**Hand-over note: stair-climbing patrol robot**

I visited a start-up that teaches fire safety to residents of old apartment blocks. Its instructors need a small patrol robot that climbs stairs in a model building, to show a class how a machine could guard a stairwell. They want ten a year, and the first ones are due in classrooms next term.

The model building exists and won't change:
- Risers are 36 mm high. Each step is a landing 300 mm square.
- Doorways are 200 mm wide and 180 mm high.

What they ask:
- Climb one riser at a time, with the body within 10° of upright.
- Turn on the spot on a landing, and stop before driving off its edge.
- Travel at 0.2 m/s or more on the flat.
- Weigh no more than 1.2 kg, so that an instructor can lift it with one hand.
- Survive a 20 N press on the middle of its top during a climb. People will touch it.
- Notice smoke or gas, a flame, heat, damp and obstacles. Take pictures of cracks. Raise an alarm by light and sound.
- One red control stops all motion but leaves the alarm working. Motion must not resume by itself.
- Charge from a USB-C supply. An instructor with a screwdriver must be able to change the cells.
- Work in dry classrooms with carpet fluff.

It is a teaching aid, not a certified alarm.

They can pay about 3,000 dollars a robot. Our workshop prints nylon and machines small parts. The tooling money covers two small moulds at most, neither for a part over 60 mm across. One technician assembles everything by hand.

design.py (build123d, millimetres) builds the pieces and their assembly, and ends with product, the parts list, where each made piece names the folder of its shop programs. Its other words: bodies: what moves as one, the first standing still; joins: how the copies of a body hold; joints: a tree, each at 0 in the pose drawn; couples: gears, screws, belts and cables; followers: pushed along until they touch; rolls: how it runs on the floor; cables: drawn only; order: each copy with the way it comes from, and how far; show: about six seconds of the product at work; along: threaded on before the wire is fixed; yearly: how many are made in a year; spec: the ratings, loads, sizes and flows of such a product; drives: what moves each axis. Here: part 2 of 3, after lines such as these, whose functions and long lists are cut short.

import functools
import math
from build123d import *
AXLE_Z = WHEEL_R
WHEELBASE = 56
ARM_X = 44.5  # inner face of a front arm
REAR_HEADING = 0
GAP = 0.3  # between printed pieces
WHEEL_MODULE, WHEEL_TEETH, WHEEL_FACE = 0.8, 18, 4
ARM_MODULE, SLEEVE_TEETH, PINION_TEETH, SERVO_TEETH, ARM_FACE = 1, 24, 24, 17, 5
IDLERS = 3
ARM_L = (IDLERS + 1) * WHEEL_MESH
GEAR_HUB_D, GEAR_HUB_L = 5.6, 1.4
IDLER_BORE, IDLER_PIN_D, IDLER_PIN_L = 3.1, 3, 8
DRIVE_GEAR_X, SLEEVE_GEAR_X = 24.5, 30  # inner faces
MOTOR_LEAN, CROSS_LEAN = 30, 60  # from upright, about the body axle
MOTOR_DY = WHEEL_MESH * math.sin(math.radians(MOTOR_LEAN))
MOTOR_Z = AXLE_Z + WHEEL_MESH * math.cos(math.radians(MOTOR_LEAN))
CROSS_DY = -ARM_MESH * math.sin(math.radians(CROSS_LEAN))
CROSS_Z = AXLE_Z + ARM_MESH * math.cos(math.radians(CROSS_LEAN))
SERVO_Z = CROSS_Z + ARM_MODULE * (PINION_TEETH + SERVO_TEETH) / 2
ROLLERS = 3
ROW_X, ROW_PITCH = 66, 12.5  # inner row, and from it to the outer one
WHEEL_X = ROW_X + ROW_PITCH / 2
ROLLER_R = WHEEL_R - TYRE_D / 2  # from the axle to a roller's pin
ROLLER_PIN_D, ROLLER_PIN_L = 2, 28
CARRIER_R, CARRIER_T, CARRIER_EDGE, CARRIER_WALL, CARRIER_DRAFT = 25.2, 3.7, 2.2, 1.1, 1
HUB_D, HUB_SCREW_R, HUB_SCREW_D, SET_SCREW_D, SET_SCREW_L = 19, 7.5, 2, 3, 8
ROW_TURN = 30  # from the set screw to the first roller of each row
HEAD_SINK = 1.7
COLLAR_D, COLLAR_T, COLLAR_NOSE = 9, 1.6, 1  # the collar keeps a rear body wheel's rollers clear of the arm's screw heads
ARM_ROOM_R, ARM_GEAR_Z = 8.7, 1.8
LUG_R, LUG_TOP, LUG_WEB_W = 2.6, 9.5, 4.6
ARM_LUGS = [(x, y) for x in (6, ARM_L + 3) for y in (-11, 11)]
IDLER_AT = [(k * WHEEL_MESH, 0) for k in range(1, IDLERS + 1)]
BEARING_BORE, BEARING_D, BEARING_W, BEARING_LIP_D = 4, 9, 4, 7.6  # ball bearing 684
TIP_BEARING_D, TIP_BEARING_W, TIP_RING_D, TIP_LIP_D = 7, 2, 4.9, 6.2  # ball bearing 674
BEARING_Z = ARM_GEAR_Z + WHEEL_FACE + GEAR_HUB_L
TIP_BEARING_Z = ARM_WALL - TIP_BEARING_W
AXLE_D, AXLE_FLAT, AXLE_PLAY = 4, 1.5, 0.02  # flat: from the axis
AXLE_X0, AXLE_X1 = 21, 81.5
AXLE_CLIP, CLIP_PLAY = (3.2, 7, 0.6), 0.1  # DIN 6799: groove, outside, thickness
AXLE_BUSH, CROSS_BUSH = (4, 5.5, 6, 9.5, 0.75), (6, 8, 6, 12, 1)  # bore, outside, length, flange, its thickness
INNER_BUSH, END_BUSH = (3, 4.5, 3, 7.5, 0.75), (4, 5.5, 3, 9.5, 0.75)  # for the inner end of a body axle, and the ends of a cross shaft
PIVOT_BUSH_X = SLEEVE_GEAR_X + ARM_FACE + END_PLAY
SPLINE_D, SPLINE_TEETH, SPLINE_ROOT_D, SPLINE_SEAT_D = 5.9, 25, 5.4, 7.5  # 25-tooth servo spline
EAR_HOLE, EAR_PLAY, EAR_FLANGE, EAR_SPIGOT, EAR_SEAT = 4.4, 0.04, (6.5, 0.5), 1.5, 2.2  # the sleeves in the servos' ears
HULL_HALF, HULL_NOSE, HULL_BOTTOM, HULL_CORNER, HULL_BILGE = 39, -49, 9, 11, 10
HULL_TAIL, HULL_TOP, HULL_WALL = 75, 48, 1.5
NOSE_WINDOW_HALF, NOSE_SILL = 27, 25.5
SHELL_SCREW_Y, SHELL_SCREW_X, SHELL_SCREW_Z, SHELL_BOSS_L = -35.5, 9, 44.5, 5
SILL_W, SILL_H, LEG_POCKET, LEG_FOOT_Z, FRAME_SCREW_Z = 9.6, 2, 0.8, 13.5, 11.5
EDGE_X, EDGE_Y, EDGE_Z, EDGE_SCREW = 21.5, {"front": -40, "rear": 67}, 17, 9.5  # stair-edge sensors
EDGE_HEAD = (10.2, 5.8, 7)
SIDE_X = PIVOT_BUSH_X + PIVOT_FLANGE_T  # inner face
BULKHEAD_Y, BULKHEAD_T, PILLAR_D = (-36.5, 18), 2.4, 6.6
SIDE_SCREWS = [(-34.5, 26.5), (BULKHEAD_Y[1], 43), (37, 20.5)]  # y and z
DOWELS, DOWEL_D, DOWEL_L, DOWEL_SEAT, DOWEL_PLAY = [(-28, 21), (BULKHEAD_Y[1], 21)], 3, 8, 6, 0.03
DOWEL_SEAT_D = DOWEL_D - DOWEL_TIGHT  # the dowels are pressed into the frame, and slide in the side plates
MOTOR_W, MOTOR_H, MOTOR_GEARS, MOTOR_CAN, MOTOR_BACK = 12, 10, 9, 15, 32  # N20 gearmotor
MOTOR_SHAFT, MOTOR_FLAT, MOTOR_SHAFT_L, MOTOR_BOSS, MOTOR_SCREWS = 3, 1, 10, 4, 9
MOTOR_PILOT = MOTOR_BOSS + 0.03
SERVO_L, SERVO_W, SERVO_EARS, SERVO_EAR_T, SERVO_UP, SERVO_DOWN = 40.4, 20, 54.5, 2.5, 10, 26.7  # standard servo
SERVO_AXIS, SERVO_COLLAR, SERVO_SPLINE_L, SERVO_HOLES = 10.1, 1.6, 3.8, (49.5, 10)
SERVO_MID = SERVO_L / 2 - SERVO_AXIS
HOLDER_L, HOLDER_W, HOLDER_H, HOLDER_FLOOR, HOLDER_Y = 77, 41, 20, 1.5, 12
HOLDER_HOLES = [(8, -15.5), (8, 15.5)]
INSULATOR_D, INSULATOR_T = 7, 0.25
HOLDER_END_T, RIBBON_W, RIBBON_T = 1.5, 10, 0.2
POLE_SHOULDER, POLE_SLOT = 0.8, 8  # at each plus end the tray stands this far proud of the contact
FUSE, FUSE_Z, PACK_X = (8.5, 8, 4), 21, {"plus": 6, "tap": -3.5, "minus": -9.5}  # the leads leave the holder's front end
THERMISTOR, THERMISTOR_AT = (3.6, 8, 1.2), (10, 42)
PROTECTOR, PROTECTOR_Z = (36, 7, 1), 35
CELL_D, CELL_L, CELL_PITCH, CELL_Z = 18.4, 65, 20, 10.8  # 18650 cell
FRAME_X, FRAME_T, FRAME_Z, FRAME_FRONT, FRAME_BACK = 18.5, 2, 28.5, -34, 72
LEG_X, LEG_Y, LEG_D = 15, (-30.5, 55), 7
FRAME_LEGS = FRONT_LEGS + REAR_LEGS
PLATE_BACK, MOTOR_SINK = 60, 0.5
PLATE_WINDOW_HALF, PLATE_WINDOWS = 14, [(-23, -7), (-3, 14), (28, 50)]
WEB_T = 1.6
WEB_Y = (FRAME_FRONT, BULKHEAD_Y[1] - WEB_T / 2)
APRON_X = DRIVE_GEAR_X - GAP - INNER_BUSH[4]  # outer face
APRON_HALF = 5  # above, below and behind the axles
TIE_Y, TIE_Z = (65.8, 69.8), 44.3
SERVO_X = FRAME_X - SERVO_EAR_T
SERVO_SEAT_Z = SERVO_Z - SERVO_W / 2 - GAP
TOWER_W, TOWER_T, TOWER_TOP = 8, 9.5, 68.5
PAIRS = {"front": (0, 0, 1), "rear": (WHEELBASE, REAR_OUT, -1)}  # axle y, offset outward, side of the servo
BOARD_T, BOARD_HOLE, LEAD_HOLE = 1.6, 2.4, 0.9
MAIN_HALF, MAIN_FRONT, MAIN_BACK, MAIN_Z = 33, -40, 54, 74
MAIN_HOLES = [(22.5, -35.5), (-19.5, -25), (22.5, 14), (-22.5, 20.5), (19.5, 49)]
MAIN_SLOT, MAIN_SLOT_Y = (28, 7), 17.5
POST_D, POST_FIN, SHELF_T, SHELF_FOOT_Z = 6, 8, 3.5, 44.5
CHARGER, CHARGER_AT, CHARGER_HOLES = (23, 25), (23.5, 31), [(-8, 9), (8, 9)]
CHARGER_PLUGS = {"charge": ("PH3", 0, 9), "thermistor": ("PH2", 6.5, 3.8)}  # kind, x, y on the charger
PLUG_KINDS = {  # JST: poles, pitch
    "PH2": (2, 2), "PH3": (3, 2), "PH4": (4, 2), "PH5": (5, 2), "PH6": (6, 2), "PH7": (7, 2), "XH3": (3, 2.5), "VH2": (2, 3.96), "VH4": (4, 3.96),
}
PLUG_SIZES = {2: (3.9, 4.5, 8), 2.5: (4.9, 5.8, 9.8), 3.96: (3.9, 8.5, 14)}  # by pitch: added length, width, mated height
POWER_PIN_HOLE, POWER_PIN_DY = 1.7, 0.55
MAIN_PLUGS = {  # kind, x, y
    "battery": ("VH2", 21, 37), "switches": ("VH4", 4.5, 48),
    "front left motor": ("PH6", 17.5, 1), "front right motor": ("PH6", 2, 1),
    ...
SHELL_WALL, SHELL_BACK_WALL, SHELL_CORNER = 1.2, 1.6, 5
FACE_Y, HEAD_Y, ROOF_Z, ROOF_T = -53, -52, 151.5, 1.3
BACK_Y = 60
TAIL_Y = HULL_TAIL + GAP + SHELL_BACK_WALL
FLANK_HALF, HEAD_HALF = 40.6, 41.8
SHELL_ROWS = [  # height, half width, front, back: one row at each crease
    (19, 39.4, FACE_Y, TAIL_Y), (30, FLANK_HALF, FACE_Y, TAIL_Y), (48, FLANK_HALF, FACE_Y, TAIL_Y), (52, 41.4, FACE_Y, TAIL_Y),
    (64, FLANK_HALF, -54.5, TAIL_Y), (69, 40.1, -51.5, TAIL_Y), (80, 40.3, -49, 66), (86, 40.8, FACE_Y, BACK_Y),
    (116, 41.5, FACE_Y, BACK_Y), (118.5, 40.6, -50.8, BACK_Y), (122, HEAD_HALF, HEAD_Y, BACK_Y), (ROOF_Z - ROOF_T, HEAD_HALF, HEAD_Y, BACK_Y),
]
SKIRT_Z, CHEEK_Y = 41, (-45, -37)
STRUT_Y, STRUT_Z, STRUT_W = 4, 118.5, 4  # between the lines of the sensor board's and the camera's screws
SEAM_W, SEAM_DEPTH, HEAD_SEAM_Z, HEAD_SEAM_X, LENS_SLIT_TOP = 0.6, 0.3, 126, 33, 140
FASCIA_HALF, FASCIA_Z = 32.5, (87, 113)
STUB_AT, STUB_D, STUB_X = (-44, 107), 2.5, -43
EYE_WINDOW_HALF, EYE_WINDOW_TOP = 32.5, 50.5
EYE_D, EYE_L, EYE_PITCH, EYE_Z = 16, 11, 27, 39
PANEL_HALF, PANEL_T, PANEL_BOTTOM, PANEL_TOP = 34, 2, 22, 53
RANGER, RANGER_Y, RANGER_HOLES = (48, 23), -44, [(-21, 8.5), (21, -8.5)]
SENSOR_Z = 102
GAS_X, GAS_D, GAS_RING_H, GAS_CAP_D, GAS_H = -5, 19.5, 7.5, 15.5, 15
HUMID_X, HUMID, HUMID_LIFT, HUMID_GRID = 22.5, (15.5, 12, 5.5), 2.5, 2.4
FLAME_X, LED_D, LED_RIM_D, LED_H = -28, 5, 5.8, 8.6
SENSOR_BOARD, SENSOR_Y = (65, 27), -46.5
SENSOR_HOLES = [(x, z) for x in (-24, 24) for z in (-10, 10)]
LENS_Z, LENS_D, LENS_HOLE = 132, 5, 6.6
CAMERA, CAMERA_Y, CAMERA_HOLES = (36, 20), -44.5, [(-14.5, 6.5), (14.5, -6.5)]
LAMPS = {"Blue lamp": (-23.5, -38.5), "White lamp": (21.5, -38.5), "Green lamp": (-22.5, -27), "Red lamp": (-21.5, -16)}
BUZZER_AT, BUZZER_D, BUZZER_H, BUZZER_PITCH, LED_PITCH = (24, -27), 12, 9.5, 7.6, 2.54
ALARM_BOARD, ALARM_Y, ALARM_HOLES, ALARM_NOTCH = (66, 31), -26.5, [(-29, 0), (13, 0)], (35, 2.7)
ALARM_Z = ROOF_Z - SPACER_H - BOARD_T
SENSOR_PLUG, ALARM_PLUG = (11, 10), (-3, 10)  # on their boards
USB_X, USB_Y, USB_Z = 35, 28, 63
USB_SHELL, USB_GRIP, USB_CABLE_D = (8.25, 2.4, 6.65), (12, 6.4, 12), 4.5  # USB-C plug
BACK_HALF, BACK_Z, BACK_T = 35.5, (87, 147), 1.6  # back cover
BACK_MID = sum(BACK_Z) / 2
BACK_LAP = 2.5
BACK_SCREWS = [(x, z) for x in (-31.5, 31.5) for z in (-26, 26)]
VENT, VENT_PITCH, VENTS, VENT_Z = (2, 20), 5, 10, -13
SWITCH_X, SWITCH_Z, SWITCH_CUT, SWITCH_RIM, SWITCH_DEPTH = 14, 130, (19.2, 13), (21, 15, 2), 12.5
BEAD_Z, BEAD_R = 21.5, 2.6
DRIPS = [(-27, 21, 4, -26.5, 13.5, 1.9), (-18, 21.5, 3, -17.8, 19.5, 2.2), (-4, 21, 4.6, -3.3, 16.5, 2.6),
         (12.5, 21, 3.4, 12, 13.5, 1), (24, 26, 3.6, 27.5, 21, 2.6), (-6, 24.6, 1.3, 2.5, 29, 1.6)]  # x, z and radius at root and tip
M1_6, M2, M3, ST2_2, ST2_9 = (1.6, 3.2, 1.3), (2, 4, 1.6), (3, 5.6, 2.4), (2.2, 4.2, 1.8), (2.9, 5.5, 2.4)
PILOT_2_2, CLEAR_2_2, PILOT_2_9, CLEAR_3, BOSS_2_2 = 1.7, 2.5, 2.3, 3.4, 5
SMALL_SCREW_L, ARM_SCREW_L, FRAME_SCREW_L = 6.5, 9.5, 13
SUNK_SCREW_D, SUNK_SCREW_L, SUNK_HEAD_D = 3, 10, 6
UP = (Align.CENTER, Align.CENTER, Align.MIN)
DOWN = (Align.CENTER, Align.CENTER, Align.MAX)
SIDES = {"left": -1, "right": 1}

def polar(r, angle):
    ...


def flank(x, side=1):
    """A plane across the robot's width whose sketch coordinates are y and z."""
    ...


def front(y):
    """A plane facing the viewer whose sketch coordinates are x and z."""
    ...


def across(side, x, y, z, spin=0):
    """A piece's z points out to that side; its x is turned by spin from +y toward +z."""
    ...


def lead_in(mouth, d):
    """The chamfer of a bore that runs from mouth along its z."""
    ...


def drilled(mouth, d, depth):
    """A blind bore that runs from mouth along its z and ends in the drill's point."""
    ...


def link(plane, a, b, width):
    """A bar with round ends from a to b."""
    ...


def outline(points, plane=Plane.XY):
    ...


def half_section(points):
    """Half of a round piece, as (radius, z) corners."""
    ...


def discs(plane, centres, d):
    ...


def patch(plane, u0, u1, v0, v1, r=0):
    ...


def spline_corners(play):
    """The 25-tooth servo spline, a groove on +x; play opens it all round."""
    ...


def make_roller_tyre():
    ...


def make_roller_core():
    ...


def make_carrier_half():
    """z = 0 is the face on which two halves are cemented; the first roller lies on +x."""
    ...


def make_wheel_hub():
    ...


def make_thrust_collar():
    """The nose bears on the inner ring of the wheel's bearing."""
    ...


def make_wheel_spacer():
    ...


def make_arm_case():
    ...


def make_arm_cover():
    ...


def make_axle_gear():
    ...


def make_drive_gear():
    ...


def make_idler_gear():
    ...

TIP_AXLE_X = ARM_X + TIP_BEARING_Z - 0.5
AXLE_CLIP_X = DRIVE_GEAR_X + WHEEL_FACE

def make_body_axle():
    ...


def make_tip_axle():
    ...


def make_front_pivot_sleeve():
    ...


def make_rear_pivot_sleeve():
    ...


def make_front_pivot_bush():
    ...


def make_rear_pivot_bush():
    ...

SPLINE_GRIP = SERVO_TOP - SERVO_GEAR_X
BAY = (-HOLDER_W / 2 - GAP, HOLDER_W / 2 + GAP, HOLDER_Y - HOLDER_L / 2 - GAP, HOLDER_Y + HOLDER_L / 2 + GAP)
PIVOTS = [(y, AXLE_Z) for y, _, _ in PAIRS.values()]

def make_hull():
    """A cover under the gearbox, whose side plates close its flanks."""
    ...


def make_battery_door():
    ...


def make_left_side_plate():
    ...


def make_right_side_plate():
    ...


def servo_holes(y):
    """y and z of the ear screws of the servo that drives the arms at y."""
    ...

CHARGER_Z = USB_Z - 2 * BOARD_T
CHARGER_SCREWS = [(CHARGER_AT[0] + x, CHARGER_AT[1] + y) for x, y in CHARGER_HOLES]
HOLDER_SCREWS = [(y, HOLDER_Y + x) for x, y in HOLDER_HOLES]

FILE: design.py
def make_drive_frame():
    outer, plate = FRAME_X + FRAME_T, Plane.XY.offset(FRAME_Z)
    with BuildPart() as frame:
        extrude(patch(plate, -outer, outer, FRAME_FRONT, PLATE_BACK), FRAME_T)
        extrude(discs(plate, FRAME_LEGS, LEG_D), LEG_FOOT_Z - FRAME_Z)
        extrude(discs(plate, HOLDER_SCREWS, LEG_D), SUNK_SCREW_L)
        for y in WEB_Y:  # two webs, the rear one in line with the rear bulkheads, and a tie, join the walls
            extrude(patch(front(y), -FRAME_X, FRAME_X, FRAME_Z, SERVO_SEAT_Z), WEB_T, dir=(0, 1, 0))
        extrude(patch(Plane.YZ, *TIE_Y, TIE_Z, SERVO_SEAT_Z), FRAME_X, both=True)
        for side in SIDES.values():
            way, wall = (side, 0, 0), flank(FRAME_X, side)
            nose, apron, top = BULKHEAD_Y[0] - BULKHEAD_T / 2, flank(BAY[1], side), AXLE_Z + APRON_HALF
            extrude(patch(wall, nose, FRAME_BACK, FRAME_Z, SERVO_SEAT_Z), FRAME_T, dir=way)
            extrude(patch(wall, nose, WHEELBASE + APRON_HALF, FRAME_Z, top), APRON_X - FRAME_X, dir=way)
            extrude(patch(apron, SIDE_SCREWS[0][0], WHEELBASE + APRON_HALF, AXLE_Z - APRON_HALF, top), APRON_X - BAY[1], dir=way)  # an apron beside the cells carries the axles' inner ends
            for y, low, high in zip(BULKHEAD_Y, (SIDE_SCREWS[0][1], DOWELS[1][1]), (top, SIDE_SCREWS[1][1])):  # bulkheads and pillars reach out to the side plate
                corners = [(outer, FRAME_Z), (BAY[1], FRAME_Z), (BAY[1], low), (SIDE_X, low), (SIDE_X, high), (FRAME_X + TOWER_T, SERVO_SEAT_Z), (outer, SERVO_SEAT_Z)]
                extrude(outline([(side * u, v) for u, v in corners], front(y)), BULKHEAD_T / 2, both=True)
            extrude(link(apron, SIDE_SCREWS[0], DOWELS[0], PILLAR_D), SIDE_X - BAY[1], dir=way)
            extrude(discs(flank(outer, side), [SIDE_SCREWS[1]], PILLAR_D), SIDE_X - outer, dir=way)
            extrude(discs(apron, [SIDE_SCREWS[2], DOWELS[1]], PILLAR_D), SIDE_X - BAY[1], dir=way)
            extrude(discs(flank(SIDE_X, side), SIDE_SCREWS, PILOT_2_9), -SUNK_SCREW_L, dir=way, mode=Mode.SUBTRACT)
            for spot in DOWELS:
                add(drilled(across(-side, -SIDE_X, *spot), DOWEL_SEAT_D, DOWEL_SEAT), mode=Mode.SUBTRACT)
                add(lead_in(across(-side, -SIDE_X, *spot), DOWEL_SEAT_D), mode=Mode.SUBTRACT)
            extrude(discs(apron, PIVOTS, INNER_BUSH[1]), APRON_X, dir=way, mode=Mode.SUBTRACT)
            for spot in PIVOTS:
                add(lead_in(across(-side, -APRON_X, *spot), INNER_BUSH[1]), mode=Mode.SUBTRACT)
            for y, _, servo_side in PAIRS.values():
                seat = [(y + CROSS_DY, CROSS_Z)]
                extrude(discs(flank(outer, side), seat, CROSS_BUSH[3]), CROSS_BUSH[4] - CROSS_BUSH[2], dir=way)
                extrude(discs(flank(0, side), seat, CROSS_BUSH[1]), outer, dir=way, mode=Mode.SUBTRACT)
                add(lead_in(across(-side, -outer, *seat[0]), CROSS_BUSH[1]), mode=Mode.SUBTRACT)
                near, far = y - side * MOTOR_DY, y + side * MOTOR_DY  # this wall's motor, and the way in for the other one
                extrude(discs(wall, [(near, MOTOR_Z)], MOTOR_PILOT), FRAME_T, dir=way, mode=Mode.SUBTRACT)
                with Locations(*[across(side, outer, near + u * MOTOR_SCREWS / 2, MOTOR_Z) for u in (-1, 1)]):
                    CounterBoreHole(M1_6[0] / 2 + 0.1, M1_6[1] / 2 + 0.2, MOTOR_SINK, FRAME_T)
                w, h = MOTOR_W / 2 + GAP, MOTOR_H / 2 + GAP
                extrude(patch(wall, far - w, far + w, MOTOR_Z - h, MOTOR_Z + h), FRAME_T, dir=way, mode=Mode.SUBTRACT)
                if side == servo_side:  # two towers take the servo's ears
                    for u in (-1, 1):
                        edge = y + CROSS_DY + SERVO_MID + u * (SERVO_L / 2 + GAP)
                        extrude(patch(wall, edge, edge + u * TOWER_W, SERVO_SEAT_Z, TOWER_TOP), TOWER_T, dir=way)
                    extrude(discs(wall, servo_holes(y), PILOT_2_9), TOWER_T, dir=way, mode=Mode.SUBTRACT)
                    for spot in servo_holes(y):
                        add(drilled(across(side, FRAME_X, *spot), EAR_HOLE, EAR_SEAT), mode=Mode.SUBTRACT)
        x, y = CHARGER_AT  # shelf of the charger
        extrude(patch(flank(FRAME_X), y - 6, y + 12, SHELF_FOOT_Z, CHARGER_Z), SHELF_T)
        extrude(patch(Plane.XY.offset(CHARGER_Z), x - 11, x + 11, y - 6, y + 12, 2), -2)
        extrude(discs(Plane.XY.offset(CHARGER_Z), CHARGER_SCREWS, BOSS_2_2), -5.5)
        extrude(discs(Plane.XY.offset(CHARGER_Z), CHARGER_SCREWS, PILOT_2_2), -5.5, mode=Mode.SUBTRACT)
        for x, y in MAIN_HOLES:  # posts of the main board, on a tower or with fins on a wall
            foot = TOWER_TOP if abs(x) > outer else SERVO_SEAT_Z - 1
            extrude(discs(Plane.XY.offset(foot), [(x, y)], POST_D), MAIN_Z - foot)
            if abs(x) < outer:
                extrude(outline([(y - POST_FIN, foot), (y + POST_FIN, foot), (y, MAIN_Z - 1)], flank(x)), FRAME_T / 2, both=True)
        extrude(discs(Plane.XY.offset(MAIN_Z), MAIN_HOLES, PILOT_2_2), -6, mode=Mode.SUBTRACT)
        extrude(discs(Plane.XY.offset(LEG_FOOT_Z), FRAME_LEGS, PILOT_2_9), FRAME_SCREW_L, mode=Mode.SUBTRACT)
        extrude(discs(plate, HOLDER_SCREWS, PILOT_2_9), SUNK_SCREW_L, mode=Mode.SUBTRACT)
        for y0, y1 in PLATE_WINDOWS:
            extrude(patch(plate, -PLATE_WINDOW_HALF, PLATE_WINDOW_HALF, y0, y1, 3), FRAME_T, mode=Mode.SUBTRACT)
    return frame.part


# ================================================================ tower
def shell_sections(wall=0, back_wall=0):
    return [patch(Plane.XY.offset(z), wall - half, half - wall, y0 + wall, y1 - back_wall, SHELL_CORNER - wall) for z, half, y0, y1 in SHELL_ROWS]


SENSOR_SCREWS = [(x, SENSOR_Z + z) for x, z in SENSOR_HOLES]
CAMERA_SCREWS = [(x, LENS_Z + z) for x, z in CAMERA_HOLES]
COVER_SCREWS = [(x, BACK_MID + z) for x, z in BACK_SCREWS]


def back_opening(y, inset=0):
    with BuildSketch(front(y)) as sketch:
        with Locations((0, BACK_MID)):
            Rectangle(2 * (BACK_HALF - BACK_LAP - inset), BACK_Z[1] - BACK_Z[0] - 2 * (BACK_LAP + inset))
        with Locations(*COVER_SCREWS):
            Circle(3.5 + inset, mode=Mode.SUBTRACT)
    return sketch.sketch


def make_tower_shell():
    bottom = SHELL_ROWS[0][0]
    with BuildPart() as shell:
        loft(shell_sections(), ruled=True)
        loft(shell_sections(SHELL_WALL, SHELL_BACK_WALL), ruled=True, mode=Mode.SUBTRACT)
        strut = patch(Plane.YZ, STRUT_Y - STRUT_W / 2, STRUT_Y + STRUT_W / 2, STRUT_Z - STRUT_W / 2, STRUT_Z + STRUT_W / 2, 1)
        extrude(strut, FLANK_HALF - SHELL_WALL / 4, both=True)  # it holds the flanks apart in a hand's grip, and the leads' loops hang on it
        extrude(patch(front(FACE_Y), -FASCIA_HALF, FASCIA_HALF, *FASCIA_Z, 2), -SEAM_DEPTH, mode=Mode.SUBTRACT)  # fascia round the sensors
        with BuildSketch(front(HEAD_Y)):  # seams of the head, and the slit over the lens
            add(patch(Plane.XY, -HEAD_SEAM_X, HEAD_SEAM_X, HEAD_SEAM_Z - SEAM_W / 2, HEAD_SEAM_Z + SEAM_W / 2))
            for x, z0, z1 in ((-HEAD_SEAM_X, SHELL_ROWS[-2][0], ROOF_Z), (HEAD_SEAM_X, SHELL_ROWS[-2][0], ROOF_Z), (0, LENS_Z, LENS_SLIT_TOP)):
                add(patch(Plane.XY, x - SEAM_W / 2, x + SEAM_W / 2, z0, z1))
        extrude(amount=-SEAM_DEPTH, mode=Mode.SUBTRACT)
        extrude(discs(flank(STUB_X), [STUB_AT], STUB_D), -STUB_X - FLANK_HALF)
        skirt = [(CHEEK_Y[0], bottom - 1), (CHEEK_Y[1], SKIRT_Z), (TAIL_Y + 1, SKIRT_Z), (TAIL_Y + 1, bottom - 1)]
        extrude(outline(skirt, Plane.YZ), ARM_X, both=True, mode=Mode.SUBTRACT)
        extrude(patch(front(HULL_NOSE), -EYE_WINDOW_HALF, EYE_WINDOW_HALF, 0, EYE_WINDOW_TOP, 0.5), 10, mode=Mode.SUBTRACT)
        for y, face, spots in ((SENSOR_Y, FACE_Y, SENSOR_SCREWS), (CAMERA_Y, HEAD_Y, CAMERA_SCREWS)):
            extrude(discs(front(y), spots, BOSS_2_2), y - face - SHELL_WALL / 2)
            extrude(discs(front(y), spots, PILOT_2_2), 5.5, mode=Mode.SUBTRACT)
        with BuildSketch(front(SENSOR_Y)):  # openings of the sensors
            with Locations((GAS_X, SENSOR_Z)):
                Circle(GAS_D / 2 + 0.5)
            with Locations((HUMID_X, SENSOR_Z)):
                Rectangle(HUMID[0] + 2 * GAP, HUMID[1] + 2 * GAP)
            with Locations((FLAME_X, SENSOR_Z)):
                Circle(LED_D / 2 + GAP)
            with Locations((0, LENS_Z)):
                Circle(LENS_HOLE / 2)
        extrude(amount=10, mode=Mode.SUBTRACT)
        extrude(back_opening(BACK_Y), SHELL_BACK_WALL + 1, mode=Mode.SUBTRACT)
        extrude(discs(front(BACK_Y), COVER_SCREWS, BOSS_2_2), 5.5)
        extrude(discs(front(BACK_Y), COVER_SCREWS, PILOT_2_2), 5.5, mode=Mode.SUBTRACT)
        w, h = USB_GRIP[0] / 2 + 1, USB_GRIP[1] / 2 + 1
        extrude(patch(flank(USB_X), USB_Y - w, USB_Y + w, USB_Z - h, USB_Z + h, 2), 10, mode=Mode.SUBTRACT)
        extrude(discs(Plane.YZ, [(SHELL_SCREW_Y, SHELL_SCREW_Z)], CLEAR_2_2), ARM_X, both=True, mode=Mode.SUBTRACT)
        extrude(discs(front(TAIL_Y), [(side * SHELL_SCREW_X, SHELL_SCREW_Z) for side in SIDES.values()], CLEAR_2_2), 3, mode=Mode.SUBTRACT)
    return shell.part


ALARM_SCREWS = [(x, ALARM_Y + y) for x, y in ALARM_HOLES]
LAMP_LEADS = [(x + u * LED_PITCH / 2, y) for x, y in LAMPS.values() for u in (-1, 1)]
BUZZER_LEADS = [(BUZZER_AT[0] + u * BUZZER_PITCH / 2, BUZZER_AT[1]) for u in (-1, 1)]


def make_roof():
    under = Plane.XY.offset(ROOF_Z - ROOF_T)
    rim = lambda inset, back: patch(under, inset - HEAD_HALF, HEAD_HALF - inset, HEAD_Y + inset, BACK_Y - back, SHELL_CORNER - inset)
    with BuildPart() as roof:
        extrude(rim(0, 0), ROOF_T)
        fillet(roof.faces().sort_by(Axis.Z)[-1].edges(), 1.2)
        extrude(rim(SHELL_WALL + 0.2, SHELL_BACK_WALL + 0.2), -2)  # spigot
        extrude(rim(SHELL_WALL + 1.6, SHELL_BACK_WALL + 1.6), -2, mode=Mode.SUBTRACT)
        board = Plane.XY.offset(ALARM_Z + BOARD_T)
        extrude(discs(board, ALARM_SCREWS, BOSS_2_2), ROOF_Z - ROOF_T - ALARM_Z - BOARD_T)
        extrude(discs(board, ALARM_SCREWS, PILOT_2_2), 5.3, mode=Mode.SUBTRACT)
        extrude(discs(under, LAMPS.values(), LED_RIM_D + 2 * GAP), ROOF_T, mode=Mode.SUBTRACT)  # lamps and buzzer come out with their board
        extrude(discs(under, [BUZZER_AT], BUZZER_D + 2 * GAP), ROOF_T, mode=Mode.SUBTRACT)
    return roof.part


def make_back_cover():
    with BuildPart() as cover:
        extrude(patch(front(BACK_Y), -BACK_HALF, BACK_HALF, *BACK_Z, 4), -BACK_T)
        chamfer(cover.faces().sort_by(Axis.Y)[-1].edges(), 0.6)
        extrude(back_opening(BACK_Y, GAP), SHELL_BACK_WALL)  # spigot
        extrude(back_opening(BACK_Y, GAP + 1.2), SHELL_BACK_WALL, mode=Mode.SUBTRACT)
        with BuildSketch(front(BACK_Y)):
            with Locations((0, BACK_MID + VENT_Z)):
                with GridLocations(VENT_PITCH, 0, VENTS, 1):
                    SlotOverall(VENT[1], VENT[0], rotation=90)
            with Locations((-SWITCH_X, SWITCH_Z), (SWITCH_X, SWITCH_Z)):
                Rectangle(SWITCH_CUT[1], SWITCH_CUT[0])
            with Locations(*COVER_SCREWS):
                Circle(CLEAR_2_2 / 2)
        extrude(amount=-BACK_T, mode=Mode.SUBTRACT)
    return cover.part


EYES = [(side * EYE_PITCH / 2, EYE_Z) for side in SIDES.values()]
RANGER_SCREWS = [(x, EYE_Z + z) for x, z in RANGER_HOLES]


def make_eye_panel():
    back, half = front(HULL_NOSE), NOSE_WINDOW_HALF - 0.2
    with BuildPart() as panel:
        extrude(patch(back, -PANEL_HALF, PANEL_HALF, PANEL_BOTTOM, PANEL_TOP, 1), PANEL_T)
        extrude(patch(back, -half, half, NOSE_SILL, HULL_TOP), -HULL_WALL)  # spigot in the hull's window
        extrude(patch(back, 1.5 - half, half - 1.5, NOSE_SILL + 1.5, HULL_TOP), -HULL_WALL, mode=Mode.SUBTRACT)
        extrude(discs(front(RANGER_Y), RANGER_SCREWS, BOSS_2_2), RANGER_Y - HULL_NOSE)
        extrude(discs(front(RANGER_Y), RANGER_SCREWS, PILOT_2_2), 5.5, mode=Mode.SUBTRACT)
        extrude(discs(back, EYES, EYE_D + GAP), PANEL_T, mode=Mode.SUBTRACT)
    return panel.part


def make_glue_bead():
    """The run of hot-melt glue, with its drips, that fixes the eye panel to the chin."""
    bilge_z = HULL_BOTTOM + HULL_BILGE

    def skin(x, z):
        if z >= PANEL_BOTTOM:
            return Vector(x, HULL_NOSE - PANEL_T + 0.3, z)
        return Vector(x, HULL_NOSE + HULL_BILGE - math.sqrt(HULL_BILGE**2 - max(bilge_z - z, 0) ** 2) - 0.2, z)

    half = EYE_WINDOW_HALF - BEAD_R - 0.5
    runs = [(Vector(-half, HULL_NOSE - 1, BEAD_Z), BEAD_R, Vector(half, HULL_NOSE - 1, BEAD_Z), BEAD_R)]
    runs += [(skin(x0, z0), r0, skin(x1, z1), r1) for x0, z0, r0, x1, z1, r1 in DRIPS]
    with BuildPart() as bead:
        for a, r0, b, r1 in runs:
            length = (b - a).length
            lean = math.degrees(math.asin((r0 - r1) / length))
            (u0, v0), (u1, v1) = polar(r0, 90 - lean), polar(r1, 90 - lean)
            with BuildSketch(Plane(a, x_dir=b - a, z_dir=(b - a).cross(Vector(0, -1, 0)))):
                with BuildLine():
                    RadiusArc((-r0, 0), (u0, v0), r0)
                    Line((u0, v0), (length + u1, v1))
                    RadiusArc((length + u1, v1), (length + r1, 0), r1)
                    Line((length + r1, 0), (-r0, 0))
                make_face()
            revolve(axis=Axis(a, b - a))
        with BuildSketch(Plane.YZ):  # the chin and the panel that it lies on
            add(patch(Plane.XY, HULL_NOSE, 0, HULL_BOTTOM, PANEL_TOP, HULL_BILGE))
            add(patch(Plane.XY, HULL_NOSE - PANEL_T, 0, PANEL_BOTTOM, PANEL_TOP))
        extrude(amount=HULL_HALF, both=True, mode=Mode.SUBTRACT)
    return bead.part


# ================================================================ circuit boards, bare
def circuit_board(x0, x1, y0, y1, holes):
    with BuildPart() as board:
        extrude(patch(Plane.XY, x0, x1, y0, y1, 2), BOARD_T)
        with Locations(*holes):
            Hole(BOARD_HOLE / 2)
    return board.part


def centred(size):
    return -size[0] / 2, size[0] / 2, -size[1] / 2, size[1] / 2


def make_main_board():
    with BuildPart() as board:
        add(circuit_board(-MAIN_HALF, MAIN_HALF, MAIN_FRONT, MAIN_BACK, MAIN_HOLES))
        with BuildSketch():  # the leads from below come up here
            with Locations((0, MAIN_SLOT_Y)):
                SlotOverall(*MAIN_SLOT)
            for kind, x, y in MAIN_PLUGS.values():
                if kind.startswith("VH"):  # pins of the power sockets
                    poles, pitch = PLUG_KINDS[kind]
                    with Locations((x, y + POWER_PIN_DY)):
                        with GridLocations(pitch, 0, poles, 1):
                            Circle(POWER_PIN_HOLE / 2)
        extrude(amount=BOARD_T, mode=Mode.SUBTRACT)
    return board.part


def make_sensor_board():
    return circuit_board(*centred(SENSOR_BOARD), SENSOR_HOLES)


def make_alarm_board():
    with BuildPart() as board:
        add(circuit_board(*centred(ALARM_BOARD), ALARM_HOLES))
        with BuildSketch():  # the notch passes the camera when the board is lowered
            with Locations((0, -ALARM_BOARD[1] / 2)):
                RectangleRounded(ALARM_NOTCH[0], 2 * ALARM_NOTCH[1], 1.5)
        extrude(amount=BOARD_T, mode=Mode.SUBTRACT)
        with Locations(*[(x, y - ALARM_Y) for x, y in LAMP_LEADS + BUZZER_LEADS]):
            Hole(LEAD_HOLE / 2)
    return board.part


# ================================================================ bought units
def make_motor_case():
    end = -MOTOR_GEARS - MOTOR_CAN
    with BuildPart() as motor:
        Box(MOTOR_H, MOTOR_W, 1.5, align=DOWN)
        with Locations((0, 0, 1 - MOTOR_GEARS)):
            Box(MOTOR_H, MOTOR_W, 1, align=DOWN)
        with Locations(*[(u * (MOTOR_H / 2 - 1.1), u * (MOTOR_W / 2 - 1.1), -0.5) for u in (-1, 1)]):
            Cylinder(1, MOTOR_GEARS - 1, align=DOWN)
        with Locations((-1.8, 1.8, 0.8 - MOTOR_GEARS)):
            Cylinder(2.9, 3.2, align=UP)
        Cylinder(MOTOR_BOSS / 2, 0.8, align=UP)
        Cylinder(MOTOR_SHAFT / 2 + 0.03, 4, mode=Mode.SUBTRACT)
        with Locations((0, -MOTOR_SCREWS / 2), (0, MOTOR_SCREWS / 2)):
            Cylinder(M1_6[0] / 2, 4, mode=Mode.SUBTRACT)
        with BuildSketch(Plane.XY.offset(-MOTOR_GEARS)):
            Circle(MOTOR_W / 2)
            Rectangle(MOTOR_H, MOTOR_W + 1, mode=Mode.INTERSECT)
        extrude(amount=-MOTOR_CAN)
        with Locations((0, -4, end), (0, 4, end)):
            Box(1.8, 0.4, 3, align=DOWN)
        with Locations((0, 0, end - 2)):  # encoder board, rear shaft and magnet
            Box(MOTOR_H, MOTOR_W, 1, align=DOWN)
            Cylinder(0.5, 4, align=DOWN)
        with Locations((0, 0, -MOTOR_BACK)):
            Cylinder(3.8, 3, align=UP)
    return motor.part


def make_motor_shaft():
    with BuildPart() as output:
        with Locations((0, 0, -4.5)):
            Cylinder(MOTOR_SHAFT / 2, MOTOR_SHAFT_L + 4.5, align=UP)
            Cylinder(3.6, 2.8, align=UP)
        extrude(patch(Plane.XZ, MOTOR_FLAT, MOTOR_SHAFT, 1, MOTOR_SHAFT_L), MOTOR_SHAFT, both=True, mode=Mode.SUBTRACT)
    return output.part


def make_servo_case():
    """z = 0 is the underside of the ears; the long end lies on +x."""
    with BuildPart() as case:
        extrude(patch(Plane.XY.offset(-SERVO_DOWN), -SERVO_AXIS, SERVO_L - SERVO_AXIS, -SERVO_W / 2, SERVO_W / 2, 1), SERVO_UP + SERVO_DOWN)
        with BuildSketch():
            with Locations((SERVO_MID, 0)):
                RectangleRounded(SERVO_EARS, SERVO_W, 1.6)
                with GridLocations(*SERVO_HOLES, 2, 2):
                    Circle(EAR_HOLE / 2, mode=Mode.SUBTRACT)
        extrude(amount=SERVO_EAR_T)
        with Locations((0, 0, SERVO_UP)):
            Cylinder(6.5, SERVO_COLLAR, align=UP)
        with Locations((8, 0, SERVO_UP)):
            Cylinder(5, SERVO_COLLAR, align=UP)
        with Locations((0, 0, SERVO_UP + SERVO_COLLAR)):
            Cylinder(SPLINE_D / 2 + 0.05, 2, align=DOWN, mode=Mode.SUBTRACT)
    return case.part


def make_servo_output():
    top = SERVO_UP + SERVO_COLLAR + SERVO_SPLINE_L
    with BuildPart() as output:
        with Locations((0, 0, top - SPLINE_GRIP)):
            Cylinder(SPLINE_D / 2, SERVO_SPLINE_L - SPLINE_GRIP + 2, align=DOWN)
        extrude(outline(spline_corners(0), Plane.XY.offset(top - SPLINE_GRIP)), SPLINE_GRIP)
        with Locations((0, 0, top)):
            Cylinder(M3[0] / 2, 5.2, align=DOWN, mode=Mode.SUBTRACT)
    return output.part

def make_battery_holder():
    """A polarised tray: a shoulder at each plus end lets the cell's button through to its contact, and stops a flat end short of it."""
    inside, shoulder = HOLDER_L - 2 * HOLDER_END_T, CELL_L / 2 - POLE_SHOULDER
    with BuildPart() as tray:
        extrude(patch(Plane.XY, *centred((HOLDER_L, HOLDER_W)), 1), HOLDER_H)
        with Locations((0, 0, HOLDER_FLOOR)):
            Box(inside, HOLDER_W - 2.2, HOLDER_H, align=UP, mode=Mode.SUBTRACT)
            Box(inside, 1.2, HOLDER_H - 5, align=UP)
        for u in (-1, 1):
            floor, y = Plane.XY.offset(HOLDER_FLOOR), u * CELL_PITCH / 2
            extrude(patch(floor, u * shoulder, u * inside / 2, 0, u * (HOLDER_W / 2 - 1)), HOLDER_H - HOLDER_FLOOR)
            extrude(patch(Plane.XY.offset(CELL_Z - POLE_SLOT / 2), u * shoulder, u * inside / 2, y - POLE_SLOT / 2, y + POLE_SLOT / 2), HOLDER_H, mode=Mode.SUBTRACT)
        with Locations((0, 0, HOLDER_H)):  # room for fingers
            Box(HOLDER_L / 2, 2 * HOLDER_W, HOLDER_H, mode=Mode.SUBTRACT)
        with Locations((0, 0, HOLDER_FLOOR - RIBBON_T)):  # channel of the ribbon
            Box(RIBBON_W + 1, HOLDER_W - 1.6, HOLDER_H, align=UP, mode=Mode.SUBTRACT)
        with Locations(*[(x, y, HOLDER_FLOOR) for x, y in HOLDER_HOLES]):
            CounterSinkHole(1.6, 3, counter_sink_angle=90)
    return tray.part


def make_cell_contact():
    reach = (HOLDER_L - CELL_L) / 2 - HOLDER_END_T + 0.3
    with BuildPart() as contact:
        Box(12, 12, 0.4, align=UP)
        revolve(half_section([(4.6, 0.4), (5.3, 0.4), (2.9, reach), (2.2, reach)]), Axis.Z)
    return contact.part


def make_plus_contact():
    """A rigid stud, sunk behind the tray's shoulder."""
    with BuildPart() as contact:
        Box(POLE_SLOT, POLE_SLOT, 0.4, align=UP)
        Cylinder(2.5, (HOLDER_L - CELL_L) / 2 - HOLDER_END_T, align=UP)
        fillet(contact.edges().filter_by(GeomType.CIRCLE).sort_by(Axis.Z)[-1], 0.8)
    return contact.part


def make_cell_ribbon():
    """Stuck to one wall of the tray, it passes under both cells; its tail lies folded on them, and a pull on it lifts them out."""
    wall, floor, top = HOLDER_W / 2 - 0.8, HOLDER_FLOOR - RIBBON_T, HOLDER_H + 0.1 + RIBBON_T
    turn = CELL_D / 2
    with BuildPart() as ribbon:
        with BuildSketch(Plane.YZ):
            with BuildLine():
                Polyline((-wall, HOLDER_H / 2), (-wall, floor), (wall, floor), (wall, top - turn))
                RadiusArc((wall, top - turn), (wall - turn, top), -turn)
                Polyline((wall - turn, top), (-CELL_PITCH * 0.8, top), (-CELL_PITCH * 0.8, top - RIBBON_T), (wall - turn, top - RIBBON_T))
                RadiusArc((wall - turn, top - RIBBON_T), (wall - RIBBON_T, top - turn), turn - RIBBON_T)
                Polyline((wall - RIBBON_T, top - turn), (wall - RIBBON_T, HOLDER_FLOOR), (RIBBON_T - wall, HOLDER_FLOOR), (RIBBON_T - wall, HOLDER_H / 2), (-wall, HOLDER_H / 2))
            make_face()
        extrude(amount=RIBBON_W / 2, both=True)
    return ribbon.part


def make_fuse():
    with BuildPart() as fuse:
        extrude(patch(Plane.XY, *centred(FUSE), 0.8), FUSE[2])
    return fuse.part


def make_insulator():
    with BuildPart() as disc:
        Cylinder(INSULATOR_D / 2, INSULATOR_T, align=UP)
    return disc.part


def make_thermistor():
    with BuildPart() as bead:
        extrude(patch(Plane.XY, *centred(THERMISTOR), 1.2), THERMISTOR[2])
    return bead.part


def make_protector():
    with BuildPart() as strip:
        Box(*PROTECTOR, align=UP)
        with Locations(*[(x, 0, PROTECTOR[2]) for x in (-11, -5, 11)]):
            Box(4.4, 3, 1.1, align=UP)
    return strip.part


def make_cell():
    r = CELL_D / 2
    with BuildPart() as cell:
        revolve(half_section([(0, 0), (r - 0.4, 0), (r, 0.5), (r, CELL_L - 1.7), (r - 0.4, CELL_L - 1.2), (3.3, CELL_L - 1.2), (3.3, CELL_L), (0, CELL_L)]), Axis.Z)
    return cell.part


def make_charger():
    """The USB-C socket looks along +x."""
    mouth = flank(USB_X - CHARGER_AT[0])
    y, z, w, h = USB_Y - CHARGER_AT[1], USB_Z - CHARGER_Z, USB_SHELL[0] / 2, USB_SHELL[1] / 2
    with BuildPart() as module:
        add(circuit_board(*centred(CHARGER), CHARGER_HOLES))
        extrude(patch(mouth, y - w - 0.4, y + w + 0.4, z - h - 0.5, z + h + 0.4, 1.3), -7.4)
        extrude(patch(mouth, y - w - 0.03, y + w + 0.03, z - h + 0.02, z + h - 0.02, 1.15), -USB_SHELL[2] - 0.1, mode=Mode.SUBTRACT)  # its springs grip the plug
        with Locations((-2, -5, BOARD_T)):
            Box(6.5, 6.5, 3, align=UP)
        with Locations((-2, 3, BOARD_T)):
            Box(5, 4, 1.5, align=UP)
    return module.part


def make_usb_plug():
    """It points along +z from the front of its grip."""
    with BuildPart() as plug:
        extrude(patch(Plane.XY, *centred(USB_SHELL), 1.15), USB_SHELL[2])
        extrude(patch(Plane.XY, *centred(USB_GRIP), 2.8), -USB_GRIP[2])
        z = -USB_GRIP[2]
        revolve(half_section([(0, z), (3.1, z), (3.1, z - 4), (2.9, z - 4), (2.9, z - 9.5), (0, z - 9.5)]), Axis.Z)
    return plug.part


def make_ranger_board():
    """z = 0 is the face that carries the cans."""
    with BuildPart() as module:
        with Locations((0, 0, -BOARD_T)):
            add(circuit_board(*centred(RANGER), RANGER_HOLES))
        with Locations((0, 7, -BOARD_T)):
            Box(12, 5, 4.5, align=DOWN)
        with Locations((-12, -2, -BOARD_T), (12, -2, -BOARD_T)):
            Box(9, 4, 1.5, align=DOWN)
    return module.part


def make_ranger_can():
    with BuildPart() as can:
        Cylinder(EYE_D / 2, EYE_L, align=UP)
        fillet(can.edges().filter_by(GeomType.CIRCLE).sort_by(Axis.Z)[-1], 0.6)
        with Locations((0, 0, 1)):
            Cylinder(EYE_D / 2 - 1.3, EYE_L, align=UP, mode=Mode.SUBTRACT)
    return can.part


def make_ranger_lamp():
    """The lit screen of a can, with its three diodes."""
    with BuildPart() as screen:
        with Locations((0, 0, 1)):
            Cylinder(EYE_D / 2 - 1.3, EYE_L - 2, align=UP)
        with Locations((0, 0, EYE_L - 1)):
            with PolarLocations(5.2, 3):
                Cylinder(1.2, 0.5, align=UP)
    return screen.part


def make_gas_sensor():
    with BuildPart() as sensor:
        Cylinder(GAS_D / 2, GAS_RING_H, align=UP)
        fillet(sensor.edges().filter_by(GeomType.CIRCLE).sort_by(Axis.Z)[-1], 1)
        Cylinder(GAS_CAP_D / 2, GAS_H, align=UP)
        fillet(sensor.edges().filter_by(GeomType.CIRCLE).sort_by(Axis.Z)[-1], 2.8)
    return sensor.part


def make_humidity_sensor():
    w, h, t = HUMID
    grid = [(c, r) for c in range(6) for r in range(-2, 3) if abs(r) < 2 or c in (0, 2, 3)]
    with BuildPart() as sensor:
        extrude(patch(Plane.XY.offset(HUMID_LIFT), *centred(HUMID), 0.5), t)
        extrude(patch(Plane.XY, -w / 2, 2.5 - w / 2, -5, 5), HUMID_LIFT)  # foot over the four pins
        with Locations(*[(2.7 - w / 2 + c * HUMID_GRID, r * HUMID_GRID, HUMID_LIFT + t) for c, r in grid]):
            Box(1.2, 1.3, 1.5, align=DOWN, mode=Mode.SUBTRACT)
    return sensor.part


def diode(leads):
    with BuildPart() as lamp:
        Cylinder(LED_D / 2, LED_H, align=UP)
        fillet(lamp.edges().filter_by(GeomType.CIRCLE).sort_by(Axis.Z)[-1], LED_D / 2 - 0.1)
        Cylinder(LED_RIM_D / 2, 1, align=UP)
        if leads:
            with GridLocations(LED_PITCH, 0, 2, 1):
                Box(0.55, 0.55, leads, align=DOWN)
    return lamp.part


ROOF_LEADS = ROOF_Z - ALARM_Z + 1


def make_roof_lamp():
    return diode(ROOF_LEADS)


def make_flame_diode():
    return diode(0)


def make_buzzer():
    with BuildPart() as buzzer:
        Cylinder(BUZZER_D / 2, BUZZER_H, align=UP)
        chamfer(buzzer.edges().filter_by(GeomType.CIRCLE).sort_by(Axis.Z)[-1], 0.3)
        with Locations((0, 0, BUZZER_H)):
            Cylinder(1, 2, align=DOWN, mode=Mode.SUBTRACT)
        with GridLocations(BUZZER_PITCH, 0, 2, 1):
            Cylinder(0.4, ROOF_LEADS, align=DOWN)
    return buzzer.part


def make_camera():
    """z = 0 is the face that carries the lens."""
    reach = CAMERA_Y - HEAD_Y + 0.3
    with BuildPart() as module:
        with Locations((0, 0, -BOARD_T)):
            add(circuit_board(*centred(CAMERA), CAMERA_HOLES))
            Box(18, 16, 3, align=DOWN)
        Box(8.5, 8.5, 3, align=UP)
        Cylinder(3.5, 5.5, align=UP)
        Cylinder(LENS_D / 2, reach, align=UP)
        with Locations((0, 0, reach)):
            Cone(0.6, 1.2, 0.8, align=DOWN, mode=Mode.SUBTRACT)
    return module.part


def make_edge_sensor():
    """The optical head looks down; the screw lies on -x."""
    with BuildPart() as module:
        add(circuit_board(-EDGE_SCREW - 3, 7, -4.5, 4.5, [(-EDGE_SCREW, 0)]))
        Box(*EDGE_HEAD, align=DOWN)
        with Locations((1, 0, BOARD_T)):
            Box(8, 4.5, 4, align=UP)
    return module.part


def make_switch_housing():
    (cut_l, cut_w), (rim_l, rim_w, rim_t) = SWITCH_CUT, SWITCH_RIM
    end = cut_l / 2 - 0.2
    with BuildPart() as housing:
        extrude(patch(Plane.XY, *centred((rim_l, rim_w)), 1), rim_t)
        chamfer(housing.faces().sort_by(Axis.Z)[-1].edges(), 0.5)
        Box(cut_l - 0.3, cut_w - 0.3, SWITCH_DEPTH, align=DOWN)
        for u in (-1, 1):  # snap wedges
            extrude(outline([(u * end, -0.8), (u * (end + 0.75), -2.9), (u * end, -8)], Plane.XZ), 2.8, both=True)
        with Locations((0, 0, -4.6)):
            Box(cut_l - 2.3, cut_w - 1.7, rim_l, align=UP, mode=Mode.SUBTRACT)
        with Locations((0, 0, rim_t / 2)):
            Cylinder(0.65, cut_w - 0.8, rotation=(90, 0, 0), mode=Mode.SUBTRACT)
        with Locations((0, 0, -SWITCH_DEPTH), (7, 0, -SWITCH_DEPTH)):
            Box(0.8, 4.8, 7.5, align=DOWN)
    return housing.part


def make_switch_rocker():
    r = SWITCH_CUT[0] / 2 - 1.3
    with BuildPart() as rocker:
        with BuildSketch(Plane.XZ):
            Circle(r)
            Polygon((0, 1.3), (-r, 2.8), (-r, -2), (r, -2), (r, 2.8), align=None, mode=Mode.INTERSECT)
        extrude(amount=SWITCH_CUT[1] / 2 - 1, both=True)
        Cylinder(0.6, SWITCH_CUT[1] - 0.9, rotation=(90, 0, 0))
    return rocker.part


def make_connector(kind):
    """A keyed JST header with its plug in it."""
    poles, pitch = PLUG_KINDS[kind]
    more, width, height = PLUG_SIZES[pitch]
    length = (poles - 1) * pitch + more
    with BuildPart() as pair:
        Box(length, width, 0.75 * height, align=UP)
        Box(length - 1, 0.7 * width, height, align=UP)
        with Locations((0, width / 2, 0.3 * height)):
            Box(pitch, 0.8, height, align=UP, mode=Mode.SUBTRACT)
    return pair.part


# ================================================================ standard parts
def make_screw(size, length, point=0):
    """Pan head with cross recess; point: the length of a tapping screw's cone."""
    d, head, height = size
    tip = [(0.1 * d, -length), (d / 2, point - length)] if point else [(0.38 * d, -length), (d / 2, 0.12 * d - length)]
    with BuildPart() as screw:
        revolve(half_section([(0, -length), *tip, (d / 2, 0), (head / 2, 0), (head / 2, 0.5 * height), (0.3 * head, height), (0, height)]), Axis.Z)
        with Locations((0, 0, height)):
            for turn in (0, 90):
                Box(0.5 * head, 0.12 * head, 0.6 * height, rotation=(0, 0, turn), align=DOWN, mode=Mode.SUBTRACT)
    return screw.part


def make_sunk_screw():
    r, head = SUNK_SCREW_D / 2, SUNK_HEAD_D / 2
    with BuildPart() as screw:
        revolve(half_section([(0, -SUNK_SCREW_L), (0.1, -SUNK_SCREW_L), (r, 3.6 - SUNK_SCREW_L), (r, r - head), (head, 0), (0, 0)]), Axis.Z)
        for turn in (0, 90):
            Box(head, 0.25 * head, r, rotation=(0, 0, turn), align=DOWN, mode=Mode.SUBTRACT)
    return screw.part


def make_set_screw(d, length, key):
    with BuildPart() as screw:
        Cylinder(d / 2, length, align=DOWN)
        chamfer(screw.edges().filter_by(GeomType.CIRCLE).sort_by(Axis.Z)[0], 0.12 * d)
        with BuildSketch():
            RegularPolygon(key / 2, 6, major_radius=False)
        extrude(amount=-0.6 * d, mode=Mode.SUBTRACT)
    return screw.part


def make_pin(d, length):
    with BuildPart() as pin:
        Cylinder(d / 2, length, align=UP)
        chamfer(pin.edges().filter_by(GeomType.CIRCLE), d / 10)
    return pin.part


def make_ring(bore, d, z0, z1):
    with BuildPart() as ring:
        revolve(patch(Plane.XZ, bore / 2, d / 2, z0, z1), Axis.Z)
    return ring.part


def make_outer_ring(inner_d, d, width):
    with BuildPart() as ring:
        add(make_ring(inner_d + 0.3, d, 0, width))
        chamfer(ring.edges().filter_by(GeomType.CIRCLE).group_by(SortBy.RADIUS)[-1], 0.075 * width)
    return ring.part


def make_clip(groove, d, t):
    """E-clip, open toward +x."""
    with BuildPart() as clip:
        with BuildSketch():
            Circle(d / 2)
            Circle(groove / 2, mode=Mode.SUBTRACT)
            Rectangle(d, 0.85 * groove, align=(Align.MIN, Align.CENTER), mode=Mode.SUBTRACT)
        extrude(amount=t)
    return clip.part


def make_flanged_bush(bore, d, length, flange, t):
    r = bore / 2 + 0.015  # its bore as pressed in
    with BuildPart() as bush:
        revolve(half_section([(r, t - length), (d / 2 - 0.3, t - length), (d / 2, t - length + 0.5), (d / 2, 0), (flange / 2, 0), (flange / 2, t), (r, t)]), Axis.Z)
    return bush.part


# ================================================================ places
def facing(x, y, z, way=-1):
    """A piece's z points to the front, or with way = 1 to the rear."""
    return Plane((x, y, z), x_dir=(-way, 0, 0), z_dir=(0, way, 0)).location


def meshed(spin, toward, teeth, other_teeth):
    """The turn of a gear that meshes with one at spin, and lies at the angle toward from it."""
    return toward + 180 + 180 / other_teeth - (spin - toward) * teeth / other_teeth


FLIP = Rot(180, 0, 0)
WHEEL_SPINS = {"front left": (112, 172), "front right": (122, 122), "rear left": (110, 90), "rear right": (130, 70)}  # body wheel, tip wheel

KEY_WAYS = {"front left": 90, "front right": 90, "rear left": 115, "rear right": 55}  # where each pinion's set screw looks, clear of the frame


class Corner:
    """An arm with its two wheels and their motor."""

    def __init__(self, pair, hand):
        self.name, self.pair, self.side = f"{pair} {hand}", pair, SIDES[hand]
        self.y, self.out, _ = PAIRS[pair]
        self.heading = 180 if pair == "front" else REAR_HEADING
        self.spin, self.tip_spin = WHEEL_SPINS[self.name]
        self.x = ARM_X + self.out
        self.arm = across(self.side, self.x, self.y, AXLE_Z, self.heading)
        self.tip_y = self.along(ARM_L)
        self.motor_y = self.y - self.side * MOTOR_DY
        self.motor = across(self.side, FRAME_X, self.motor_y, MOTOR_Z, 90)
        spin, tooth = meshed(self.spin, 90 + self.side * MOTOR_LEAN, WHEEL_TEETH, WHEEL_TEETH), 360 / WHEEL_TEETH
        self.motor_spin = spin + tooth * round((KEY_WAYS[self.name] - spin) / tooth)
        self.pinion = across(self.side, DRIVE_GEAR_X + WHEEL_FACE, self.motor_y, MOTOR_Z, self.motor_spin) * FLIP

    def along(self, length):
        return self.y + polar(length, self.heading)[0]

    def on_pivot(self, x, spin=0):
        return across(self.side, x, self.y, AXLE_Z, spin)

    def on_tip(self, x):
        return across(self.side, x + self.out, self.tip_y, AXLE_Z, self.tip_spin)

    def idler(self, k):
        spin = self.spin if k % 2 else meshed(self.spin, self.heading, WHEEL_TEETH, WHEEL_TEETH)
        return across(self.side, self.x + ARM_GEAR_Z, self.along(IDLER_AT[k][0]), AXLE_Z, spin)


class Wheel:
    """A body wheel or a tip wheel; its place is the middle of the hub."""

    def __init__(self, corner, tip):
        self.corner, self.tip = corner, tip
        self.name = f"{corner.name} {'tip' if tip else 'body'} wheel"
        self.place = corner.on_tip(WHEEL_X) if tip else corner.on_pivot(WHEEL_X, corner.spin)
        self.bearing = corner.arm * Pos(ARM_L * tip, 0, BEARING_Z)
        self.spaced = tip or not corner.out
        self.rows = [self.place * turn * Pos(0, 0, ROW_PITCH / 2) * Rot(0, 0, -ROW_TURN) for turn in (FLIP, Rot())]  # z looks away from the hub
        self.rollers = [row * Rot(0, 0, k * 360 / ROLLERS) * Pos(ROLLER_R, 0, 0) * Rot(90, 0, 0) for row in self.rows for k in range(ROLLERS)]
        self.screws = [row * Pos(*polar(HUB_SCREW_R, (k + 0.5) * 360 / ROLLERS), CARRIER_T - HEAD_SINK) for row in self.rows for k in range(ROLLERS)]


CORNERS = [Corner(pair, hand) for pair in PAIRS for hand in SIDES]
WHEELS = [Wheel(corner, tip) for corner in CORNERS for tip in (False, True)]
CROSS_SPIN = meshed(0, 90 + CROSS_LEAN, SLEEVE_TEETH, PINION_TEETH)
SERVO_SPIN = meshed(CROSS_SPIN, 90, PINION_TEETH, SERVO_TEETH)
on_cross = lambda side, x, y, turn=0: across(side, x, y + CROSS_DY, CROSS_Z, CROSS_SPIN + turn)
on_servo = lambda x, spin=SERVO_SPIN: [across(side, x, y + CROSS_DY, SERVO_Z, spin) for y, _, side in PAIRS.values()]
HOLDER = Plane((0, HOLDER_Y, FRAME_Z), x_dir=(0, 1, 0), z_dir=(0, 0, -1)).location
CELLS = [HOLDER * Pos(0, u * CELL_PITCH / 2, CELL_Z) * Rot(0, u * 90, 0) for u in (-1, 1)]
EARS = [across(side, SERVO_X, *hole) * FLIP for y, _, side in PAIRS.values() for hole in servo_holes(y)]
HOLDER_END = HOLDER_Y - HOLDER_L / 2
MAIN_TOP = MAIN_Z + BOARD_T
SENSOR_FACE = facing(0, SENSOR_Y, SENSOR_Z)
RANGER_FACE = facing(0, RANGER_Y, EYE_Z)
RANGER_CANS = [RANGER_FACE * Pos(x, 0, 0) * Rot(0, 0, 180 * (x > 0)) for x, _ in EYES]
SWITCHES = [facing(x, BACK_Y + BACK_T, SWITCH_Z, 1) * Rot(0, 0, -90) for x in (SWITCH_X, -SWITCH_X)]  # main, stop
ROCKER = Pos(0, 0, SWITCH_RIM[2] / 2) * Rot(0, 10, 0)
CONNECTORS = {name: (kind, Pos(x, y, MAIN_TOP)) for name, (kind, x, y) in MAIN_PLUGS.items()}
CONNECTORS["sensor board"] = "PH7", SENSOR_FACE * Pos(*SENSOR_PLUG, -BOARD_T) * FLIP
CONNECTORS["alarm board"] = "PH5", Pos(ALARM_PLUG[0], ALARM_Y + ALARM_PLUG[1], ALARM_Z) * FLIP
CONNECTORS.update({name: (kind, Pos(CHARGER_AT[0] + x, CHARGER_AT[1] + y, CHARGER_Z + BOARD_T)) for name, (kind, x, y) in CHARGER_PLUGS.items()})
connectors_of = lambda kind: [place for k, place in CONNECTORS.values() if k == kind]

if __name__ == "__main__":
    def copies(piece, places):
        return [place * piece for place in places]

    small_screw = make_screw(ST2_2, SMALL_SCREW_L, 1.8)
    long_screw, fuse = make_screw(ST2_9, FRAME_SCREW_L, 2.3), make_fuse()
    lamp, housing, rocker = make_roof_lamp(), make_switch_housing(), make_switch_rocker()
    rollers = [place for w in WHEELS for place in w.rollers]
    fronts, rears = CORNERS[:2], CORNERS[2:]
    assembly = Compound(children=[
        Location() * make_hull(),  # Hull-1
        Location() * make_battery_door(),  # Battery door-1
        Location() * make_drive_frame(),  # Drive frame-1
        Location() * make_left_side_plate(),  # Left side plate-1
        Location() * make_right_side_plate(),  # Right side plate-1
        *copies(make_pin(DOWEL_D, DOWEL_L), [across(side, SIDE_X - DOWEL_SEAT + 0.5, *spot) for side in SIDES.values() for spot in DOWELS]),  # Dowel
        *copies(make_sunk_screw(), [across(side, HULL_HALF, *spot) for side in SIDES.values() for spot in SIDE_SCREWS]),  # Side plate screw
        Location() * make_tower_shell(),  # Tower shell-1
        Location() * make_roof(),  # Roof-1
        Location() * make_back_cover(),  # Back cover-1
        Location() * make_eye_panel(),  # Eye panel-1
        Location() * make_glue_bead(),  # Glue bead-1
        *copies(make_front_pivot_bush(), [c.on_pivot(PIVOT_BUSH_X) for c in fronts]),  # Front pivot bush
        *copies(make_rear_pivot_bush(), [c.on_pivot(PIVOT_BUSH_X) for c in rears]),  # Rear pivot bush
        *copies(make_front_pivot_sleeve(), [c.on_pivot(SLEEVE_GEAR_X) for c in fronts]),  # Front pivot sleeve
        *copies(make_rear_pivot_sleeve(), [c.on_pivot(SLEEVE_GEAR_X) for c in rears]),  # Rear pivot sleeve
        *copies(make_flanged_bush(*AXLE_BUSH), [c.on_pivot(SLEEVE_GEAR_X) * FLIP for c in CORNERS]),  # Axle bush
        *copies(make_flanged_bush(*INNER_BUSH), [c.on_pivot(APRON_X) for c in CORNERS]),  # Inner bush
        *copies(make_arm_case(), [c.arm for c in CORNERS]),  # Arm case
        *copies(make_arm_cover(), [c.arm for c in CORNERS]),  # Arm cover
        *copies(make_screw(ST2_2, ARM_SCREW_L, 1.8), [c.arm * Pos(x, y, LUG_TOP) for c in CORNERS for x, y in ARM_LUGS]),  # Arm screw
        *copies(make_pin(IDLER_PIN_D, IDLER_PIN_L), [c.arm * Pos(x, y) for c in CORNERS for x, y in IDLER_AT]),  # Idler pin
        *copies(make_idler_gear(), [c.idler(k) for c in CORNERS for k in range(IDLERS)]),  # Idler gear
        *copies(make_drive_gear(), [c.on_pivot(AXLE_CLIP_X, c.spin) * FLIP for c in CORNERS]),  # Drive gear
        *copies(make_axle_gear(), [p for c in CORNERS for p in (c.on_pivot(c.x + ARM_GEAR_Z, c.spin), c.on_tip(ARM_X + ARM_GEAR_Z))]),  # Axle gear
        *copies(make_body_axle(), [c.on_pivot(AXLE_X0, c.spin) for c in CORNERS]),  # Body axle
        *copies(make_tip_axle(), [c.on_tip(TIP_AXLE_X) for c in CORNERS]),  # Tip axle
        *copies(make_clip(*AXLE_CLIP), [c.on_pivot(AXLE_CLIP_X, 270) for c in CORNERS]),  # Axle clip
        *copies(make_outer_ring(GEAR_HUB_D, BEARING_D, BEARING_W), [w.bearing for w in WHEELS]),  # Bearing outer ring
        *copies(make_ring(BEARING_BORE, GEAR_HUB_D, 0, BEARING_W), [w.bearing for w in WHEELS]),  # Bearing inner ring
        *copies(make_outer_ring(TIP_RING_D, TIP_BEARING_D, TIP_BEARING_W), [c.arm * Pos(ARM_L, 0, TIP_BEARING_Z) for c in CORNERS]),  # Tip bearing outer ring
        *copies(make_ring(BEARING_BORE, TIP_RING_D, 0, TIP_BEARING_W), [c.arm * Pos(ARM_L, 0, TIP_BEARING_Z) for c in CORNERS]),  # Tip bearing inner ring
        *copies(make_thrust_collar(), [w.bearing * Pos(0, 0, BEARING_W + COLLAR_NOSE) * FLIP for w in WHEELS]),  # Thrust collar
        *copies(make_wheel_spacer(), [w.bearing * Pos(0, 0, BEARING_W + COLLAR_NOSE + COLLAR_T) for w in WHEELS if w.spaced]),  # Wheel spacer
        *copies(make_wheel_hub(), [w.place for w in WHEELS]),  # Wheel hub
        *copies(make_set_screw(SET_SCREW_D, SET_SCREW_L, 1.5), [w.place * Pos(AXLE_FLAT + SET_SCREW_L, 0, 0) * Rot(0, 90, 0) for w in WHEELS]),  # Set screw
        *copies(make_carrier_half(), [row * turn for w in WHEELS for row in w.rows for turn in (FLIP, Rot())]),  # Carrier half
        *copies(make_screw(M2, 10), [place for w in WHEELS for place in w.screws]),  # Carrier screw
        *copies(make_roller_tyre(), rollers),  # Roller tyre
        *copies(make_roller_core(), rollers),  # Roller core
        *copies(make_pin(ROLLER_PIN_D, ROLLER_PIN_L), [place * Pos(0, 0, -ROLLER_PIN_L / 2) for place in rollers]),  # Roller pin
        *copies(make_motor_case(), [c.motor for c in CORNERS]),  # Gearmotor
